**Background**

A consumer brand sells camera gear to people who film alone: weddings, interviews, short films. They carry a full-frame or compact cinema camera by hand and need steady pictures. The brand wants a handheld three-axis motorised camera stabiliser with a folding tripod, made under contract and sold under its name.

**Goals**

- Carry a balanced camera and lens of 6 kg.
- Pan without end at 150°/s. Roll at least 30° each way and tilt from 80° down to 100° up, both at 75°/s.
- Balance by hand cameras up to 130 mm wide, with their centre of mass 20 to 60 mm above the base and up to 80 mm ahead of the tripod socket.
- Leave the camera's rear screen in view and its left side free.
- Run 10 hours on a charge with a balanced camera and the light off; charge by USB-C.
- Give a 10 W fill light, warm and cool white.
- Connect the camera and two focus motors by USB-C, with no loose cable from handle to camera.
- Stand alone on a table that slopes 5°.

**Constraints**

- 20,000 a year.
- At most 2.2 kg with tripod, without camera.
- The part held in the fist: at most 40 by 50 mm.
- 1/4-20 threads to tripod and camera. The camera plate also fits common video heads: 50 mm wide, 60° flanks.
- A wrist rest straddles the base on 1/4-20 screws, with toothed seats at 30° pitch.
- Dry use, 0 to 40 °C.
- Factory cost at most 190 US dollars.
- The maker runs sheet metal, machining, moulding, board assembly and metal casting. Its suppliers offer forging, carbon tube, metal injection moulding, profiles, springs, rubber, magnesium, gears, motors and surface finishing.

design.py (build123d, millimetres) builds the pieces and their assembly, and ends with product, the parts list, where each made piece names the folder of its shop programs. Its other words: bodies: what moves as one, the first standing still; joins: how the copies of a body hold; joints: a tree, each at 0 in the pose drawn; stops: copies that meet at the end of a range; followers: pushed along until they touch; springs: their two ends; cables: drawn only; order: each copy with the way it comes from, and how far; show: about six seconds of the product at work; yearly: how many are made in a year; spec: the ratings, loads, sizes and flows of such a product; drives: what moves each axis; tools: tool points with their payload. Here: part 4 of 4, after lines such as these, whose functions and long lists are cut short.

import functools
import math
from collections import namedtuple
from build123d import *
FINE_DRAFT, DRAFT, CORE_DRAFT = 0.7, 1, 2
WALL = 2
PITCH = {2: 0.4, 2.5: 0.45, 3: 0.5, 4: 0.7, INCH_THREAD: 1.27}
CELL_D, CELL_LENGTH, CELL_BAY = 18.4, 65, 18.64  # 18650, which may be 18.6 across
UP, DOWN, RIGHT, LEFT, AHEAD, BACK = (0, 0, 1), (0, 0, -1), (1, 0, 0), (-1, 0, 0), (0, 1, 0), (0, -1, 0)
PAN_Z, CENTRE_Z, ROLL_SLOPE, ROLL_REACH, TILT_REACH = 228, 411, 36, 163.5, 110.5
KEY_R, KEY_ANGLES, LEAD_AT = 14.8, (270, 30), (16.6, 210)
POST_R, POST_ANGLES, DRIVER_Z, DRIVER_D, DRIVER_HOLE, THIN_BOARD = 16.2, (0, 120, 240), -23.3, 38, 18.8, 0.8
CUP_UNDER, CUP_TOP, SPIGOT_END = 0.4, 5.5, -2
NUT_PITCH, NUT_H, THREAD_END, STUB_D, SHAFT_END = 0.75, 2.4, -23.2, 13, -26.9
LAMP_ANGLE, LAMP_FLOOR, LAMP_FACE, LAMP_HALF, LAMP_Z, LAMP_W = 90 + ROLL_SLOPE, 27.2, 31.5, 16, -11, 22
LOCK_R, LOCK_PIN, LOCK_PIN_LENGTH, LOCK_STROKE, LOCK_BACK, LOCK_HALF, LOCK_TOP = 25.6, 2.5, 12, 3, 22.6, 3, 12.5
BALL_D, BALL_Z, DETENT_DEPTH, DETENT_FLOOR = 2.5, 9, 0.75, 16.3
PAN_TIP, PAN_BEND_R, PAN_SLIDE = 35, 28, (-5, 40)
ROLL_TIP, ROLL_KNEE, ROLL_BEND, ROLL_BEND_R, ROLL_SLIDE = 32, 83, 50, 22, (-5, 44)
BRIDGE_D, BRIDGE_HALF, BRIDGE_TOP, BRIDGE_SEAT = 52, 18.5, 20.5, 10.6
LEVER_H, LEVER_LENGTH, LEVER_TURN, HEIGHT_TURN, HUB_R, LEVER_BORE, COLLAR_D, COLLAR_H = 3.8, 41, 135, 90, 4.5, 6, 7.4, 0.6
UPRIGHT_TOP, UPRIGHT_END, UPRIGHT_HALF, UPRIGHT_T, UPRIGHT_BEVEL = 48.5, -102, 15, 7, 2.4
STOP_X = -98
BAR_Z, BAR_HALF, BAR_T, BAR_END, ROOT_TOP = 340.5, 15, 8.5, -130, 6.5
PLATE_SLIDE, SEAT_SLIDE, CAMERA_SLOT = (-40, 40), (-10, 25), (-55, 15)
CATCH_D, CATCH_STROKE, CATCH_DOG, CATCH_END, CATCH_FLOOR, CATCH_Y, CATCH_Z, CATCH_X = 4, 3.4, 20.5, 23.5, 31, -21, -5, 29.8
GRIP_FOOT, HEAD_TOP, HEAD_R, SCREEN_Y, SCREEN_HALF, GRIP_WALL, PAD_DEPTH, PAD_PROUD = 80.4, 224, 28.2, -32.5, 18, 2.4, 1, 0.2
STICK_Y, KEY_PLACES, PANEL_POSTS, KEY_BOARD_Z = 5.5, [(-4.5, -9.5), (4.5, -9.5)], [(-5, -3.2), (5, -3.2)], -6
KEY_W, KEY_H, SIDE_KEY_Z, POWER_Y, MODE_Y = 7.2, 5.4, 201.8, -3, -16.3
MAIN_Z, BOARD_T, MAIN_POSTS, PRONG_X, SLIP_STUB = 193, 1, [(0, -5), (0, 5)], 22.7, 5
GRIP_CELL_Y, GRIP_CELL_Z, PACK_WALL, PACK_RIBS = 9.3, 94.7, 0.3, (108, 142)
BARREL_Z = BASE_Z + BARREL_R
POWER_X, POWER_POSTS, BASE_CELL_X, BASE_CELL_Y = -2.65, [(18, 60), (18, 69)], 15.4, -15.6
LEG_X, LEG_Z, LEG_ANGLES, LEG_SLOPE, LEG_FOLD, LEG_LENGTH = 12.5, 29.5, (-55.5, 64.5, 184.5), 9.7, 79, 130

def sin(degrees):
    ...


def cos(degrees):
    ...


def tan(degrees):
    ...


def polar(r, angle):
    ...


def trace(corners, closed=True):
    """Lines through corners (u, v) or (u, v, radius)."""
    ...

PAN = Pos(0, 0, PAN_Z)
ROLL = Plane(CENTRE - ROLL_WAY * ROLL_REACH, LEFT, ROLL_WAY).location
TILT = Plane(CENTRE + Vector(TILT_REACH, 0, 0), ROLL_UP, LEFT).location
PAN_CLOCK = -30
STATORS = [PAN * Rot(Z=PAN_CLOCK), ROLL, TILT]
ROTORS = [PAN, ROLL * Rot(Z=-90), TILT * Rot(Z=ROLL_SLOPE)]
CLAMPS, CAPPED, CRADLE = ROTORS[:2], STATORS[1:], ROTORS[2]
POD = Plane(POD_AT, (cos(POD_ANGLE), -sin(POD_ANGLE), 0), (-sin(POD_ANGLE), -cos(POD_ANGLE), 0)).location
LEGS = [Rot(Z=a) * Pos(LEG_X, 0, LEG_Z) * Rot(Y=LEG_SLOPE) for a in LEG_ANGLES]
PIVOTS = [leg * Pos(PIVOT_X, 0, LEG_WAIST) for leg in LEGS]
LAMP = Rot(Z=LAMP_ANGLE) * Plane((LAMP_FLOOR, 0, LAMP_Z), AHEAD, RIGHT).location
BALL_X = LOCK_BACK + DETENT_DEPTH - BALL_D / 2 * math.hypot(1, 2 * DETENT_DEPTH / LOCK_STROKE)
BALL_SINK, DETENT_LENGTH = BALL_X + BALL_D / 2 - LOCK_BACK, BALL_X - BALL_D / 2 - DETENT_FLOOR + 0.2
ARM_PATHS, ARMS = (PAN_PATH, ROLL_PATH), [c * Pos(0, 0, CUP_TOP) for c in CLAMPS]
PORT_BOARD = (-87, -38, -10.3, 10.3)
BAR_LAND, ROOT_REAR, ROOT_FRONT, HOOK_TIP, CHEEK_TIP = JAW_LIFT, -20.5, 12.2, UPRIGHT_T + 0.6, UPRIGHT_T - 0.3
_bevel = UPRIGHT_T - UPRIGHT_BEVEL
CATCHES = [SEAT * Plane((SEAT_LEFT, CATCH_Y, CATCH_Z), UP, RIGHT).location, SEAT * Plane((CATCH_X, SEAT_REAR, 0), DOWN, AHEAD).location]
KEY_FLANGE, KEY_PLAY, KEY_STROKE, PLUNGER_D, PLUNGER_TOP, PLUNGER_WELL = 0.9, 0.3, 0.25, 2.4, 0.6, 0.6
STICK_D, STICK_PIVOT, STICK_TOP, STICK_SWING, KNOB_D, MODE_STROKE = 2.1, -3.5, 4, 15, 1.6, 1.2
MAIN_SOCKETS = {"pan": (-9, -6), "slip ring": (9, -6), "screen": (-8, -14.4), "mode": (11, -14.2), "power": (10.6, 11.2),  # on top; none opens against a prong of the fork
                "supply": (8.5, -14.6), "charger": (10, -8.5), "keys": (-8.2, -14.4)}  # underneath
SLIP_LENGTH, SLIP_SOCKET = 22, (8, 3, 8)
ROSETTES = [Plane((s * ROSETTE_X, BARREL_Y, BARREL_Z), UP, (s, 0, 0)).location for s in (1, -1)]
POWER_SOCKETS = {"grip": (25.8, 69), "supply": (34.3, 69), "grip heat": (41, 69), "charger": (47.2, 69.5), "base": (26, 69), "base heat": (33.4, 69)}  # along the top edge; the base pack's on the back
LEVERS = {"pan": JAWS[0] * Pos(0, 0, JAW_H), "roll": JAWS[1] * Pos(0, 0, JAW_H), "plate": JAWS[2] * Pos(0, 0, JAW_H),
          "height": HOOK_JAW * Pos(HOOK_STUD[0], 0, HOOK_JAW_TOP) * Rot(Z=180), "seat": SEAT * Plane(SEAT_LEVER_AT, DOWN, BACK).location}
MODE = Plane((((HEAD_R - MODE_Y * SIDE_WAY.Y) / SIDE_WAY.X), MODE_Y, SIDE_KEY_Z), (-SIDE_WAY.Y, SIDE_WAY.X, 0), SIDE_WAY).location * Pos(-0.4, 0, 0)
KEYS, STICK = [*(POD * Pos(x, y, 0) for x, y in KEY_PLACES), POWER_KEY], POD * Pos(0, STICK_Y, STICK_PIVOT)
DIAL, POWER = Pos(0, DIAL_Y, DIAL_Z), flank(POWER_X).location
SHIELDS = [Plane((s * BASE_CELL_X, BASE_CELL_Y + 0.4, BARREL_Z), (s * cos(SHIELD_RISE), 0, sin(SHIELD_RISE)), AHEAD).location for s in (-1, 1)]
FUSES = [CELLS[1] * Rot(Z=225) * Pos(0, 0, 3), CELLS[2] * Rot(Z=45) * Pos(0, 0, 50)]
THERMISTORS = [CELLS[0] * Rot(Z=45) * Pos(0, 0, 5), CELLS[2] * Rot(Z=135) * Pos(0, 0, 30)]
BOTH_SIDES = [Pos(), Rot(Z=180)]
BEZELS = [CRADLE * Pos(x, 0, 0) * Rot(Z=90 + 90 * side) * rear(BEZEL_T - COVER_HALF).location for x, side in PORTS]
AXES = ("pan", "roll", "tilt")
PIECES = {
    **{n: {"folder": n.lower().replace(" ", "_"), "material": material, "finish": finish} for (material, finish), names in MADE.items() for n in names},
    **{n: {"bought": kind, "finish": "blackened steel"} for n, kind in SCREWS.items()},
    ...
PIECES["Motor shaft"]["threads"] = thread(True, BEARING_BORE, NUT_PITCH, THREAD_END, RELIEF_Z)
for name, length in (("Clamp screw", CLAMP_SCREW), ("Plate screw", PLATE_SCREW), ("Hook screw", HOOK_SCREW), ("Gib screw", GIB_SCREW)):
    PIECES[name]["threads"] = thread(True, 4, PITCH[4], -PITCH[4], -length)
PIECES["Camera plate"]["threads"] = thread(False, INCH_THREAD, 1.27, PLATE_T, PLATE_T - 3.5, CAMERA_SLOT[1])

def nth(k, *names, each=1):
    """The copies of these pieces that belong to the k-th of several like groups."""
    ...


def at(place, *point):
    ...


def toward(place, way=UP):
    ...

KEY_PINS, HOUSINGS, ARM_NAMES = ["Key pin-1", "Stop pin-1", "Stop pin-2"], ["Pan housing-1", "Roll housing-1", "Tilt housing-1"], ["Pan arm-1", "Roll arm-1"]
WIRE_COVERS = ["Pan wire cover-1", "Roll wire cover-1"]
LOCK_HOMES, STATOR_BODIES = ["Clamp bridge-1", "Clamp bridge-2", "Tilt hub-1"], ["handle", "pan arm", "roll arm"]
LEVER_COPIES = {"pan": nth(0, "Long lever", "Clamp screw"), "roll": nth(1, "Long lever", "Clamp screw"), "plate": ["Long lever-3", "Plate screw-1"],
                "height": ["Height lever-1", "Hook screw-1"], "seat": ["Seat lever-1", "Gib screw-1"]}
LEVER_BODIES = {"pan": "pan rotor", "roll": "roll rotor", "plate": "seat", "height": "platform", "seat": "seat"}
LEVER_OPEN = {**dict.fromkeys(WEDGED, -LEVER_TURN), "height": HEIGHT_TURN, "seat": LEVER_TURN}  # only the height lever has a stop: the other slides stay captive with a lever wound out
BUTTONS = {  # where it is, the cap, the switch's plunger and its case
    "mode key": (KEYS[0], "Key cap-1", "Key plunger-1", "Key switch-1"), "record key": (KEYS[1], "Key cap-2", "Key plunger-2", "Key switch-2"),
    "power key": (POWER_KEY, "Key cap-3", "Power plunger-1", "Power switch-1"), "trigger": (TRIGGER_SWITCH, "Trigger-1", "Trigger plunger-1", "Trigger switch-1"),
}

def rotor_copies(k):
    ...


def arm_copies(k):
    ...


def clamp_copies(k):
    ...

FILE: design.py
BODIES = {
    "handle": ["Spine-1"],  # with the tripod's hub, which unscrews from it
    **{f"leg {k + 1}": nth(k, "Leg", "Leg inlay", "Foot") for k in range(3)},
    "dial": ["Dial-1", "Dial shaft-1"],
    "joystick": ["Stick cap-1", "Joystick lever-1"],
    "mode slider": ["Mode slider-1", "Mode knob-1"],
    **{n: [cap, plunger] for n, (_, cap, plunger, _) in BUTTONS.items()},  # a cap only bears on its plunger
    "pan rotor": [*rotor_copies(0), *clamp_copies(0), "Slip ring case-1"],
    "pan arm": arm_copies(0),
    "roll rotor": [*rotor_copies(1), *clamp_copies(1)],
    "roll arm": [*arm_copies(1), "Arm sleeve-1", "Lead bush-1", "Lamp board-1", "Lamp thermistor-1", "Lamp window-1"],
    "tilt rotor": [*rotor_copies(2), *nth(0, "Upright", "Height stop", "Upright cover", "Port board"), *nth(0, "Upright screw", each=4), *nth(0, "Port bezel", each=3),
                   *nth(0, "Cover screw", "Port board insert", "Port board screw", each=2)],
    "platform": nth(0, "Platform", "Hook jaw", "Jaw pin", "Seat stop"),
    "seat": ["Seat-1", "Seat gib-1", "Wedge jaw-3", "Jaw washer-1", *nth(0, "Catch spring", each=2)],
    "plate": ["Camera plate-1", "Camera screw-1", *nth(0, "Plate pad", each=2)],  # the camera screw turns and slides in use
    **{f"{n} lever": copies for n, copies in LEVER_COPIES.items()},
    **{f"{n} lock": nth(k, "Lock slider", "Lock pin") for k, n in enumerate(AXES)},
    **{f"{n} ball": nth(k, "Detent ball") for k, n in enumerate(AXES)},
    **{f"{n} catch": nth(k, "Catch button", "Catch dog") for k, n in enumerate(("plate", "seat"))},
}
# The shaft nuts have a locking patch. Wire covers are bonded with structural epoxy, the lamp board with a thermal one.
JOINS = [
    *([f"Leg pin-{k}", "Tripod hub-1", "press"] for k in (1, 2, 3)), ["Tripod screw-1", "Tripod hub-1", "glue"],
    *([f"{n}-{k}", f"Leg-{k}", "glue"] for n in ("Leg inlay", "Foot") for k in (1, 2, 3)),
    *([f"Cell guard-{k}", "Base plate-1", "glue"] for k in (1, 2)),
    *([f"Cell-{k}", home, "glue"] for k, home in ((1, "Base tub-1"), (2, "Base tub-1"), (3, "Pack sleeve-1"), (4, "Pack sleeve-1"))),
    *([part, f"Cell-{k}", "glue"] for part, k in (("Cell thermistor-1", 1), ("Cell shield-1", 1), ("Strap fuse-1", 2), ("Cell shield-2", 2), ("Cell thermistor-2", 3), ("Strap fuse-2", 3))),
    *([f"Pack pad-{k}", "Pack sleeve-1", "glue"] for k in (1, 2)),
    ["Wrench magnet-1", "Base tub-1", "glue"], ["Wrench-1", "Wrench magnet-1", "magnet"],
    *([pad, shell, "glue"] for pad in ("Rear pad-1", "Front pad-1") for shell in ("Right shell-1", "Left shell-1")),
    ["Screen-1", "Right shell-1", "glue"], ["Key panel-1", "Left shell-1", "glue"], ["Mode switch-1", "Right shell-1", "glue"], ["Power switch-1", "Pan housing-1", "glue"],
    *([n, "Key board-1", "solder"] for n in ("Joystick-1", "Key switch-1", "Key switch-2")),
    *([n, "Main board-1", "solder"] for n in ("Trigger switch-1", "Dial encoder-1")),
    ["Stick cap-1", "Joystick lever-1", "press"], ["Mode slider-1", "Mode knob-1", "glue"], ["Dial-1", "Dial shaft-1", "glue"],
    ["Pan light ring-1", "Pan housing-1", "glue"], ["Slip ring case-1", "Motor shaft-1", "glue"], ["Slip ring core-1", "Main board-1", "glue"],  # the core in soft silicone, which only keeps it from turning
    *([f"{a}-{k}", f"{b}-{k}", how] for k in (1, 2, 3) for a, b, how in (("Stator", "Carrier", "glue"), ("Magnet ring", "Rotor cup", "glue"), ("Motor shaft", "Rotor cup", "press"),
                                                                        ("Encoder magnet", "Motor shaft", "glue"), ("Lock pin", "Lock slider", "press"))),
    *([KEY_PINS[k], f"Carrier-{k + 1}", "press"] for k in range(3)),
    *([ring, f"Carrier-{k + 1}", "press"] for k in range(3) for ring in nth(k, "Bearing outer ring", each=2)),
    *([f"Light ring-{k}", f"Motor cap-{k}", "glue"] for k in (1, 2)),
    *([strip, bar, "glue"] for strip, bar in zip(WIRE_COVERS, ARM_NAMES)),
    ["Arm sleeve-1", "Roll arm-1", "glue"], *([n, "Tilt housing-1", "glue"] for n in ("Lamp board-1", "Lamp window-1")), ["Lead bush-1", "Tilt housing-1", "press"], ["Lamp thermistor-1", "Lamp board-1", "solder"],
    *([core, lever, "press"] for lever, core in LEVER_COPIES.values()),
    *([f"Port board insert-{k}", "Upright cover-1", "press"] for k in (1, 2)),
    *([f"Port bezel-{k}", "Upright cover-1", "glue"] for k in (1, 2, 3)), ["Jaw pin-1", "Platform-1", "press"],
    *([f"Catch dog-{k}", f"Catch button-{k}", "press"] for k in (1, 2)),
    *([f"Plate pad-{k}", "Camera plate-1", "glue"] for k in (1, 2)),
]
_hub_r = BRIDGE_D / 2 - (LOCK_TOP - CUP_TOP - 0.6) * tan(CORE_DRAFT)
HEIGHT_SLIDE = (round(CENTRE_Z + STOP_X + 2.25 - BAR_Z + BAR_T, 2), round(CENTRE_Z - math.sqrt(_hub_r ** 2 - (UPRIGHT_HALF - HOOK_TIP + _bevel) ** 2) - BAR_Z - ROOT_TOP, 1))
SLIDES = {  # on, moves, way, range, what clamps it, what ends it below and above
    "pan": ("pan rotor", "pan arm", toward(ARMS[0], AHEAD), PAN_SLIDE, ["Wedge jaw-1", "Pan arm-1"], [["Pan wire cover-1", "Motor shaft-1"]] * 2),
    "roll": ("roll rotor", "roll arm", toward(ARMS[1], AHEAD), ROLL_SLIDE, ["Wedge jaw-2", "Roll arm-1"], [["Roll wire cover-1", "Motor shaft-2"]] * 2),
    "height": ("tilt rotor", "platform", UP, HEIGHT_SLIDE, ["Hook jaw-1", "Upright-1"], [["Platform-1", "Height stop-1"], ["Platform-1", "Tilt hub-1"]]),
    "seat": ("platform", "seat", RIGHT, SEAT_SLIDE, ["Seat gib-1", "Platform-1"], [["Catch dog-2", "Seat stop-1"], ["Catch dog-2", "Platform-1"]]),
    "plate": ("seat", "plate", AHEAD, PLATE_SLIDE, ["Wedge jaw-3", "Camera plate-1"], [["Camera plate-1", "Catch dog-1"]] * 2),
}


def joint(name, kind, on, moves, place, way, span=None, **more):
    return {"name": name, "type": kind, "on": on, "moves": moves, "at": at(place, 0, 0, 0), "axis": toward(place, way), **({"range": list(span)} if span else {}), **more}


JOINTS = [
    joint("pan", "hinge", "handle", "pan rotor", PAN, UP),
    joint("roll", "hinge", "pan arm", "roll rotor", ROLL, UP, (-39, 39)),  # the controller's ranges; by hand, roll and tilt turn 320 degrees from lug to pin
    joint("tilt", "hinge", "roll arm", "tilt rotor", TILT, DOWN, (-90, 117)),
    *(joint(f"{n} slide", "slide", on, moves, Pos(LEVERS[n].position), way, span, holds_by=clamp, after={f"{n} lever": LEVER_OPEN[n]}) for n, (on, moves, way, span, clamp, _) in SLIDES.items()),
    *(joint(f"{n} lever", "screw", LEVER_BODIES[n], f"{n} lever", LEVERS[n], UP, sorted((0, turn)), pitch=math.copysign(PITCH[4], turn)) for n, turn in LEVER_OPEN.items()),
    *(joint(f"{n} lock", "slide", f"{n} rotor", f"{n} lock", ROTORS[k] * Pos(LOCK_R, 0, BALL_Z), DOWN, (0, LOCK_STROKE), holds_by=nth(k, "Detent ball", "Lock slider")) for k, n in enumerate(AXES)),
    *(joint(f"{n} ball", "slide", f"{n} rotor", f"{n} ball", ROTORS[k] * Pos(BALL_X, 0, BALL_Z), LEFT, (0, round(BALL_SINK + 0.05, 2))) for k, n in enumerate(AXES)),
    *(joint(f"{n} catch", "slide", "seat", f"{n} catch", CATCHES[k], UP, (0, CATCH_STROKE)) for k, n in enumerate(("plate", "seat"))),
    *(joint(f"leg {k + 1}", "hinge", "handle", f"leg {k + 1}", PIVOTS[k], AHEAD, (0, LEG_FOLD), holds_by=[f"Leg washer-{2 * k + 1}", f"Leg-{k + 1}"], lifted=True) for k in range(3)),
    joint("dial", "hinge", "handle", "dial", DIAL, UP),
    joint("joystick", "ball", "handle", "joystick", STICK, UP, (-STICK_SWING, STICK_SWING), holds_by=["Joystick lever-1", "Joystick-1"]),
    joint("mode slider", "slide", "handle", "mode slider", MODE, RIGHT, (-MODE_STROKE, MODE_STROKE), holds_by=["Mode knob-1", "Mode switch-1"]),
    *(joint(n, "slide", "handle", n, place, DOWN, (0, KEY_STROKE)) for n, (place, *_) in BUTTONS.items()),
]
STOPS = [
    *({"joint": f"{n} slide", "at": end, "between": pair} for n, row in SLIDES.items() for end, pair in zip(row[3], row[5])),
    *({"joint": f"{n} lock", "at": end, "between": [f"Lock slider-{k + 1}", other]} for k, n in enumerate(AXES)
      for end, other in ((0, ("Clamp bridge-1", "Clamp bridge-2", "Upright-1")[k]), (LOCK_STROKE, f"Rotor cup-{k + 1}"))),
    *({"joint": f"{n} catch", "at": end, "between": [f"{name}-{k + 1}", "Seat-1"]} for k, n in enumerate(("plate", "seat")) for end, name in ((0, "Catch dog"), (CATCH_STROKE, "Catch button"))),
    {"joint": "height lever", "at": HEIGHT_TURN, "between": ["Height lever-1", "Hook jaw-1"]},
    *({"joint": f"leg {k}", "at": 0, "between": [f"Leg-{k}", "Tripod hub-1"]} for k in (1, 2, 3)),
]
SPRINGS = [
    *({"copy": f"Detent spring-{k + 1}", "from": [f"{n} rotor", at(ROTORS[k], DETENT_FLOOR, 0, BALL_Z)], "to": [f"{n} ball", at(ROTORS[k], DETENT_FLOOR + DETENT_LENGTH, 0, BALL_Z)]} for k, n in enumerate(AXES)),
    *({"copy": f"Catch spring-{k + 1}", "from": ["seat", at(CATCHES[k], 0, 0, CATCH_FLOOR)], "to": [f"{n} catch", at(CATCHES[k], 0, 0, CATCH_END)]} for k, n in enumerate(("plate", "seat"))),
]


def put(copies, way=UP, place=Pos(), travel=45, **more):
    straight = {} if "path" in more else {"from": toward(place, way), "travel": travel}
    return {"put": [copies] if isinstance(copies, str) else copies, **straight, **more}


def group(name, first, steps, way=UP, place=Pos(), travel=45, **more):
    """Builds a group aside on its first piece, then brings it in."""
    return [{"group": name, "steps": [{"put": [first]}, *steps]}, put(f"@{name}", way, place, travel, **more)]


def motor_steps(k):
    on, rings = STATORS[k], list(zip(nth(k, "Bearing outer ring", each=2), nth(k, "Bearing inner ring", each=2)))
    return [*group(f"{AXES[k]} motor", f"Carrier-{k + 1}", [
        put(list(rings[0]), UP, on), put(nth(k, "Bearing spacer"), DOWN, on), put(list(rings[1]), DOWN, on), put(KEY_PINS[k], UP, on), put(nth(k, "Stator"), UP, on),
        *group(f"{AXES[k]} rotor", f"Rotor cup-{k + 1}", [put(nth(k, "Motor shaft"), UP, on), put(nth(k, "Magnet ring"), DOWN, on)], UP, on),
        *(put(nth(k, name), DOWN, on) for name in ("Shaft nut", "Encoder magnet", "Driver board")), put(nth(k, "Driver screw", each=3), DOWN, on),
        *[put(["Slip ring case-1", "Slip ring core-1"], DOWN)] * (k == 0)], UP, on), put(nth(k - 1, "Carrier screw", each=3) if k else nth(0, "Pan motor screw", each=3), DOWN, on, 40)]


def lock_steps(k):
    on = ROTORS[k]
    return group(f"{AXES[k]} lock", LOCK_HOMES[k], [put(nth(k, "Detent spring"), RIGHT, on), put(nth(k, "Detent ball"), RIGHT, on),
                                                   *group(f"{AXES[k]} slider", f"Lock slider-{k + 1}", [put(nth(k, "Lock pin"), DOWN, on)], RIGHT, on)], UP, on)


def lever_steps(name, travel=25):
    """The screw is tightened by its socket; then the lever is pressed on, in its shut position."""
    return [put(copy, UP, LEVERS[name], travel) for copy in reversed(LEVER_COPIES[name])]


def arm_steps(k, first=(), last=()):
    """The ribbon is drawn through the closed arm, and goes down the shaft as the arm is laid on its rotor."""
    on, clamp = CAPPED[k], CLAMPS[k]
    bar = group(f"{AXES[k]} bar", ARM_NAMES[k], [put(WIRE_COVERS[k], (0, -sin(30), -cos(30)), clamp)], DOWN, on)
    return [*group(ARM_NAMES[k], HOUSINGS[k + 1], [*first, *motor_steps(k + 1), *bar, put(nth(k, "Neck screw", each=4), DOWN, on), *last], UP, clamp),
            put(nth(k, "Wedge jaw"), UP, clamp), *lock_steps(k), put(nth(k, "Bridge screw", each=4), UP, clamp), *lever_steps(AXES[k])]


def cap_steps(k):
    """A cap goes on once the lead from the next link is plugged into its driver."""
    on = CAPPED[k]
    return [*group(f"{AXES[k + 1]} cap", f"Motor cap-{k + 1}", [put(nth(k, "Light ring"), DOWN, on)], DOWN, on), put(nth(k, "Cap screw", each=3), DOWN, on)]


def cell_steps(k, patches, way):
    return group(f"cell {k}", f"Cell-{k}", [put(name, RIGHT, place, 10) for name, place in patches.items()], way, travel=70)


def leg_steps(k):
    return [*group(f"leg {k + 1}", f"Leg-{k + 1}", [put(nth(k, "Leg inlay"), UP, LEGS[k]), put(nth(k, "Foot"), DOWN, LEGS[k])], DOWN),
            put(nth(k, "Leg washer", each=2), DOWN), put(nth(k, "Leg pin"), BACK, LEGS[k], 28)]


ORDER = [
    {"put": ["Base plate-1"]}, put(nth(0, "Cell guard", each=2), AHEAD), put("Power board-1", RIGHT), put(nth(0, "Power board screw", each=2), RIGHT),
    *group("tub", "Base tub-1", [put("Wrench magnet-1", DOWN)], DOWN), put(nth(0, "Tub screw", each=2), DOWN),
    *cell_steps(1, {"Cell thermistor-1": THERMISTORS[0], "Cell shield-1": SHIELDS[0]}, UP), *cell_steps(2, {"Strap fuse-1": FUSES[0], "Cell shield-2": SHIELDS[1]}, UP),
    *group("spine", "Saddle-1", [put(nth(0, "Spine", each=2)), put(nth(0, "Foot screw", each=4), DOWN)]), put(nth(0, "Tower screw", each=2), travel=105),
    *group("grip pack", "Pack sleeve-1", [*cell_steps(3, {"Cell thermistor-2": THERMISTORS[1], "Strap fuse-2": FUSES[1]}, DOWN), put("Cell-4", DOWN, travel=70),
                                          put("Pack pad-1", RIGHT), put("Pack pad-2", LEFT)], BACK),
    put("Base lid-1", travel=120), put(["Lid screw-1", *nth(0, "Tie screw", each=2)], DOWN), put("Wrench-1", DOWN),
    *(put(copies, UP, ROSETTES[k], 15) for k in range(2) for copies in (nth(k, "Rosette"), nth(k, "Rosette screw", each=4))),
    *group("head", "Pan housing-1", [
        put("Pan light ring-1", DOWN, travel=80), put(["Power switch-1", "Power plunger-1"], RIGHT),
        *group("main board", "Main board-1", [put(["Trigger switch-1", "Trigger plunger-1"]), put(["Dial encoder-1", "Dial shaft-1"], DOWN), put("Dial-1", DOWN)], path=[[0, 0, 3.2], [0, 55, 0]]),
        put(nth(0, "Main board screw", each=2)), *motor_steps(0)]),
    *(put(nth(k, "Fork screw", each=2), RIGHT, side) for k, side in enumerate(BOTH_SIDES)),
    *group("right shell", "Right shell-1", [put(["Mode switch-1", "Mode knob-1"], DOWN, MODE, 12), put("Mode slider-1", UP, MODE), put("Key cap-3", LEFT), put("Screen-1", LEFT), put("Trigger-1", LEFT)], RIGHT, travel=60),
    put("Left shell-1", LEFT), put(nth(0, "Shell screw", each=4), LEFT), put("Rear pad-1", BACK), put("Front pad-1", AHEAD),
    *group("keys", "Key panel-1", [put(["Key cap-1", "Key cap-2"], DOWN, POD),
                                   *group("key board", "Key board-1", [put(pair, UP, POD) for pair in (nth(0, "Joystick", "Joystick lever"), *(nth(k, "Key switch", "Key plunger") for k in range(2)))], DOWN, POD),
                                   put(nth(0, "Key board screw", each=2), DOWN, POD), put("Stick cap-1", UP, POD)], UP, POD),
    *arm_steps(0),
    *arm_steps(1, [put("Lead bush-1", UP, TILT * LAMP), *group("lamp board", "Lamp board-1", [put("Lamp thermistor-1", UP, TILT * LAMP)], UP, TILT * LAMP), put("Lamp window-1", UP, TILT * LAMP)], [put("Arm sleeve-1", (0, -sin(45), -cos(45)), ARMS[1])]), *cap_steps(0),
    *lock_steps(2),
    *group("upright", "Upright-1", [*group("cover", "Upright cover-1", [*(put(copies, UP, CRADLE) for copies in (nth(0, "Port board insert", each=2), "Port board-1", nth(0, "Port board screw", each=2))),
                                                                        *(put(nth(k, "Port bezel"), UP, place, 10) for k, place in enumerate(BEZELS))], DOWN, CRADLE),
                                    put(nth(0, "Cover screw", each=2), UP, CRADLE)], UP, CRADLE), put(nth(0, "Upright screw", each=4), UP, CRADLE), *cap_steps(1),
    *group("platform", "Platform-1", [put("Jaw pin-1", AHEAD, travel=15)], DOWN, travel=70), put("Height stop-1", LEFT), put("Hook jaw-1", AHEAD, travel=25), *lever_steps("height", 35),
    *group("seat", "Seat-1", [*(put(nth(k, name), way, CATCHES[k]) for k in range(2) for name, way in (("Catch spring", DOWN), ("Catch button", DOWN), ("Catch dog", RIGHT))),
                              put("Seat gib-1"), put("Gib screw-1", BACK), put("Jaw washer-1"), put("Wedge jaw-3"), *lever_steps("plate")], LEFT, travel=80),
    put("Seat lever-1", BACK, travel=15), put("Seat stop-1", DOWN, travel=15),
    *group("plate", "Camera plate-1", [put(nth(0, "Plate pad", each=2)), put("Camera screw-1", DOWN)],
           AHEAD, travel=100, aside={copy: [CATCH_STROKE, 0, 0] for copy in ("Catch button-1", "Catch dog-1")}),
    *group("tripod", "Tripod hub-1", [put("Tripod screw-1", DOWN), *(step for k in range(3) for step in leg_steps(k))], DOWN),
]


def cable(d, colour, *runs):
    """Each run is a body, a frame and points in that frame."""
    stations = [(body, (place * Pos(*point)).position) for body, place, points in runs for point in points]
    ways = [(b - a).normalized() for (_, a), (_, b) in zip(stations, stations[1:])]
    ways = [ways[0], *((a + b).normalized() for a, b in zip(ways, ways[1:])), ways[-1]]
    return {"d": d, "finish": colour, "through": [[body, [round(v, 2) for v in p], [round(v, 3) for v in way]] for (body, p), way in zip(stations, ways)]}


def in_handle(d, colour, *points):
    return cable(d, colour, ("handle", Pos(), points))


def pair(*runs):
    return [cable(0.5, RIBBON, *((body, Pos(0, 0, rise) * place, points) for body, place, points in runs)) for rise in (0, 0.6)]


def on_power(socket, across=0.0):
    """The points by which a lead comes down into its socket on the power board."""
    (y, z), x = POWER_SOCKETS[socket], POWER_X - PLUG_RISE if "base" in socket else POWER_X + BOARD_T + PLUG_RISE
    return (x, y + across, z + 3.2), (x, y + across, z)


def on_main(socket, dx=0.0, dy=0.0, under=False):
    x, y = MAIN_SOCKETS[socket]
    return x + dx, y + dy, MAIN_Z - PLUG_RISE if under else MAIN_Z + BOARD_T + PLUG_RISE


def through_arm(k):
    """From the shaft's nose through a slack loop in the arm to the socket on the next driver."""
    path = trace(ARM_PATHS[k], closed=False)
    void = [path @ (s / path.length) + (path % (s / path.length)).cross(Vector(UP)) * 4 for s in range(80, int(path.length) - 6, 12)]
    return [(f"{AXES[k]} rotor", CLAMPS[k], [(0, 0, 4.6), (0, 0, 6.6), (-0.5, 1.3, 9.4), (-1.8, 5, 10.5)]),
            (f"{AXES[k]} arm", ARMS[k], [(-3.8, 16, 5), (-2.6, 21, 5), (1, 22.6, 5), (4.4, 20.6, 5), (5.4, 15, 5), (5.4, -10, 5), (4.6, -32, 5), *((0, p.X, p.Y) for p in void)]),
            (f"{AXES[k]} arm", CAPPED[k], [(0, -33, -9.2), (0, -30, -10.3), (0, -28.4, -13.6), (0, -27.7, -17.8), (0, -27.1, -20.2), (0, -25.5, -22.1), (0, -23, -23.7), (0, -19.6, -25), (0, -16, -25.2)])]


def into_shaft(k):
    return STATOR_BODIES[k], STATORS[k], [(0, 13.5, -25.2), (0, 10.8, -26.5), (0, 7.8, -28.3), (0, 3.8, -29.2), (0, 0.7, -27.6), (0, 0, -24.5)]


# Rails. Two plug-in packs of two 18650 cells, each with its strap fuse and thermistor, give 14.8 V (12 to 16.8 V), 2.6 Ah, through the power board's 5 A fuse and its
# balancing protector. A USB-C port charges them at up to 1.6 A, from 5 to 20 V. Every power plug has two 2.5 A ways a pole; the slip ring has three 2 A ways a pole.
# The supply lead takes this rail to the main board, whose power switch holds it on and whose monitor reads its volts and current; each board makes its own 3.3 V.
# A five-way ribbon (rail and one-wire serial bus) feeds the pan driver; another runs slip ring, roll driver, tilt driver, port board.
# Each driver bears its motor's three phases, cut at 1.6 A by its own comparator, and its magnetic encoder. The tilt driver passes the rail to the 10 W lamp (0.9 A) and dims it by the thermistor on its board.
# Three motors draw 0.9 A at rated torque and 4.8 A at peak; the controller dims the lamp and switches the ports off to keep the measured sum under 5 A, and parks on a low battery.
# The port board carries the inertial sensor and three switched 5 V USB-C ports (2 A in all). There are no brakes and no stop button: holding the power key cuts the drives.
RIBBON, FLEX, PLUG_RISE, CELL_FRONT, CELL_TOP = "#8a8d92 plastic", "#b9772c plastic", 1, BASE_CELL_Y + CELL_LENGTH, GRIP_CELL_Z + CELL_LENGTH
STRIP = FLEX  # nickel strip, welded to the cells and sleeved in polyimide
CABLES = [
    in_handle(1.2, "black plastic", (-BASE_CELL_X, CELL_FRONT + 0.6, BARREL_Z), (-10.6, CELL_FRONT + 0.9, 68), (-7.6, CELL_FRONT + 0.5, 70), (-6.2, 47.4, 70.8), (-5.6, 42, 72.4), (-5, 32, 74.6), (-4, 29, 74.4), *on_power("base", 1.8)),
    in_handle(1.2, "blue plastic", (BASE_CELL_X, CELL_FRONT + 0.6, BARREL_Z), (10.6, CELL_FRONT + 0.7, 68), (8.4, 47, 70.8), (7.6, 40, 73), (3, 31, 75.8), (-1, 26, 76.2), (-3.4, 24.4, 74.8), *on_power("base", -1.8)),
    in_handle(0.3, STRIP, (-BASE_CELL_X, BASE_CELL_Y - 0.25, BARREL_Z), (-11, BASE_CELL_Y - 0.25, 67.3), (-5, BASE_CELL_Y - 0.25, 69.8), (4, BASE_CELL_Y - 0.25, 69.8), (7, -14.6, 69.4), (7.9, BASE_CELL_Y + 3, 69.1)),
    in_handle(0.3, STRIP, (9.1, BASE_CELL_Y + 3, 70.3), (9.3, -15.3, 70.1), (10.6, BASE_CELL_Y - 0.3, 68.4), (BASE_CELL_X, BASE_CELL_Y - 0.25, BARREL_Z)),
    in_handle(0.8, "yellow plastic", (-13, BASE_CELL_Y - 0.3, 65.4), (-9.8, BASE_CELL_Y - 0.35, 69.9), (-7.7, -14, 70.9), (-7.3, -9, 70.6), (-7.3, 12, 70.8), (-6.6, 20, 73.6), (-4.6, 24.6, 74.8), *on_power("base")),
    *(in_handle(0.5, "white plastic", (-8.5 + s * 0.4, CELL_FRONT - 11, 69.7 - s * 0.4), (-7.6 + s * 0.4, 36, 71.4), (-5.6, 34 + s * 0.6, 73.3), *on_power("base heat", s * 0.6)) for s in (-1, 1)),
    in_handle(0.3, STRIP, (0, -GRIP_CELL_Y, CELL_TOP + 0.2), (3.6, -6.4, CELL_TOP + 0.1), (6.6, -3.9, CELL_TOP - 0.8), (7.4, -3.1, CELL_TOP - 3)),
    in_handle(0.3, STRIP, (6.3, -1.9, CELL_TOP - 3), (6, -0.6, CELL_TOP - 0.6), (4.4, 3, CELL_TOP + 0.2), (0, GRIP_CELL_Y, CELL_TOP + 0.2)),
    in_handle(1.2, "red plastic", (0, GRIP_CELL_Y, GRIP_CELL_Z), (0, 10.4, 88), (0, 13.6, 83.5), (0, 16.4, 78), (-0.3, 19.5, 75), (-0.6, 22.8, 74.2), *on_power("grip", -1.8)),
    in_handle(1.2, "blue plastic", (0, -GRIP_CELL_Y, GRIP_CELL_Z), (1, -7, 90), (3, 2, 87), (3, 11.6, 83.5), (2.6, 16.4, 78), (2, 21, 75.4), (0.6, 26, 74.8), *on_power("grip", 1.8)),
    in_handle(0.8, "yellow plastic", (5.4, 1.2, CELL_TOP - 0.4), (7, 1.2, CELL_TOP - 5), (7, 1, 98), (6, 5, 89), (4.6, 11.6, 83.5), (4, 16.4, 78), (2.6, 21, 73.8), (0.6, 24.6, 73.6), *on_power("grip")),
    *(in_handle(0.5, "white plastic", (-6.85 + s * 0.4, -2.45 + s * 0.4, GRIP_CELL_Z + 30), (-7 + s * 0.4, -1.4 + s * 0.4, 118), (-7 + s * 0.4, 0, 98), (-5.6 + s * 0.4, 5, 89), (-3.6 + s * 0.4, 12, 83.5), (-2.4 + s * 0.4, 16.4, 78),
                (-1.6 + s * 0.4, 23, 76.6), (-0.6 + s * 0.4, 36, 74.6), *on_power("grip heat", s * 0.6)) for s in (-1, 1)),
    *(in_handle(1, RIBBON, *on_power(n)[::-1], *start, (7.6 + s * 0.6, 14, 73.2), (8 + s * 0.6, 4 + s, 73.2), (10.5, s * 0.8, 73.2), (12.9, s * 0.8, 73.9), (13.4, s * 0.8, 76.4), (13.4, s * 1.5, 85), *((13.3, s * 3.7, z) for z in (98, 102, 162, 166)),
                (14, s * 3.7, 171), (15.9, s * 3.2, 174), *end, on_main(n, dy=-2.6, under=True), on_main(n, under=True))
      for n, s, start, end in (("supply", -1, [(1.5, 31, 73.4), (5, 22, 73.2)], [(16.1, -6, 177), (15, -10, 179.5), (12, -14.6, 184), (9, -19, 189.6)]),
                               ("charger", 1, [(0.2, 43.6, 73), (0.2, 38.6, 73.6), (5, 33, 73.6), (6.8, 22, 73.2)], [(17, 0, 178), (17.3, -6.4, 181), (15.4, -11.2, 184), (11.6, -13, 188.6)]))),
    in_handle(1, RIBBON, on_main("pan"), on_main("pan", dy=-3), (-9.6, -14, 197.8), (-10.6, -19, 198.6), (-10.8, -20, 200.8), (-9.8, -17.6, 202.6), (*polar(16, 270 + PAN_CLOCK), PAN_Z - 25.2)),
    in_handle(1, RIBBON, (SLIP_STUB / 2, 0, 197), (5, -0.2, 196.8), (8, -1.4, 195.8), on_main("slip ring", dy=3), on_main("slip ring")),
    in_handle(0.3, FLEX, (-8, SCREEN_Y + 3.3, 199), (-8, -24, 196.5), on_main("screen", dy=-3)),
    *pair(("handle", POD, [(3, -7, KEY_BOARD_Z - THIN_BOARD), (3, -6, KEY_BOARD_Z - 4)]), ("handle", Pos(), [(-15, -20, 191.6), (-10.6, -20.4, 191.2), on_main("keys", dy=-2.6, under=True)])),
    *pair(("handle", Pos(), [(PRONG_X + 0.4, POWER_Y + 2.4, SIDE_KEY_Z - 2.4), (24.6, 1.2, 197.9), (24.5, 5, 199.2), (23, 9, 199.8), (19.6, 11, 198), (16.6, 11.2, 195.4), on_main("power", dx=2.6)])),
    *pair(("handle", MODE, [(0, -2, -WALL - 2.5), (0, -3.5, -WALL - 4)]), ("handle", Pos(), [(16.4, -14.2, 195.6), on_main("mode", dx=2.6)])),
    *(cable(1.6, "copper", (STATOR_BODIES[k], STATORS[k], [(*polar(*LEAD_AT), z) for z in (-17, DRIVER_Z)])) for k in range(3)),
    cable(1, RIBBON, ("pan rotor", PAN, [(0, 0, SHAFT_END + SLIP_LENGTH + SLIP_SOCKET[2])]), *through_arm(0)),
    cable(1, RIBBON, into_shaft(1), *through_arm(1)),
    cable(1, RIBBON, into_shaft(2), ("tilt rotor", CRADLE, [(0, 0, 3), (0, 0, 7), (-1.3, 0, 9.9), (-5, 0, 11), (-27, 0, 11), (-31, 0.4, 10), (-35.5, 1.8, 7.8), (PORT_BOARD[1] - 1.5, 2.8, 7.3)])),
    cable(0.8, RIBBON, ("roll arm", TILT, [(*polar(17, 150), -25.5), (*polar(20.4, 138), -25.5), (*polar(21.7, LAMP_ANGLE + 2), -23.6), (*polar(22, LAMP_ANGLE), -20.3), (*polar(23.6, LAMP_ANGLE), -18.1), (*polar(LAMP_FLOOR + 0.5, LAMP_ANGLE), -17.6)])),
]

PAYLOAD, LOAD_AT = 6, [-9, 0, CENTRE_Z + 3]  # kg; the camera's centre of mass, where it balances the arms and the cradle

product = {
    "name": "Three-axis camera gimbal",
    "yearly": 20000,
    "pieces": PIECES,
    "bodies": BODIES,
    "joins": JOINS,
    "joints": JOINTS,
    "stops": STOPS,
    "followers": [{"joint": f"{n} ball", "between": nth(k, "Detent ball", "Lock slider"), "toward": -1} for k, n in enumerate(AXES)],
    "springs": SPRINGS,
    "drives": [{"joint": n, "by": nth(k, "Stator", "Magnet ring"), "rated": 0.25, "peak": 0.5, "speed": speed, "brake": False} for k, (n, speed) in enumerate(zip(AXES, (150, 75, 75)))],
    "tools": [{"on": "Camera plate-1", "at": LOAD_AT, "payload_kg": PAYLOAD}],
    "order": ORDER,
    "cables": CABLES,
    "show": [{"move": {"pan": 55, "tilt": 30}, "seconds": 1.2}, {"move": {"pan": -45, "roll": 30, "tilt": -35}, "seconds": 1.6}, {"light": True, "seconds": 0.3},
             {"move": {"pan": 180, "roll": -30, "tilt": 80}, "seconds": 1.8}, {"move": {"pan": 360, "roll": 0, "tilt": 0}, "seconds": 1.6}],
    "spec": {"grams": 1670 + 190,
             "volts": 14.8, "mates": [["Base plate-1", "1/4-20"]], "loads": [{"on": "Camera plate-1", "newtons": 10 * PAYLOAD, "way": list(DOWN), "at": LOAD_AT}]},
}
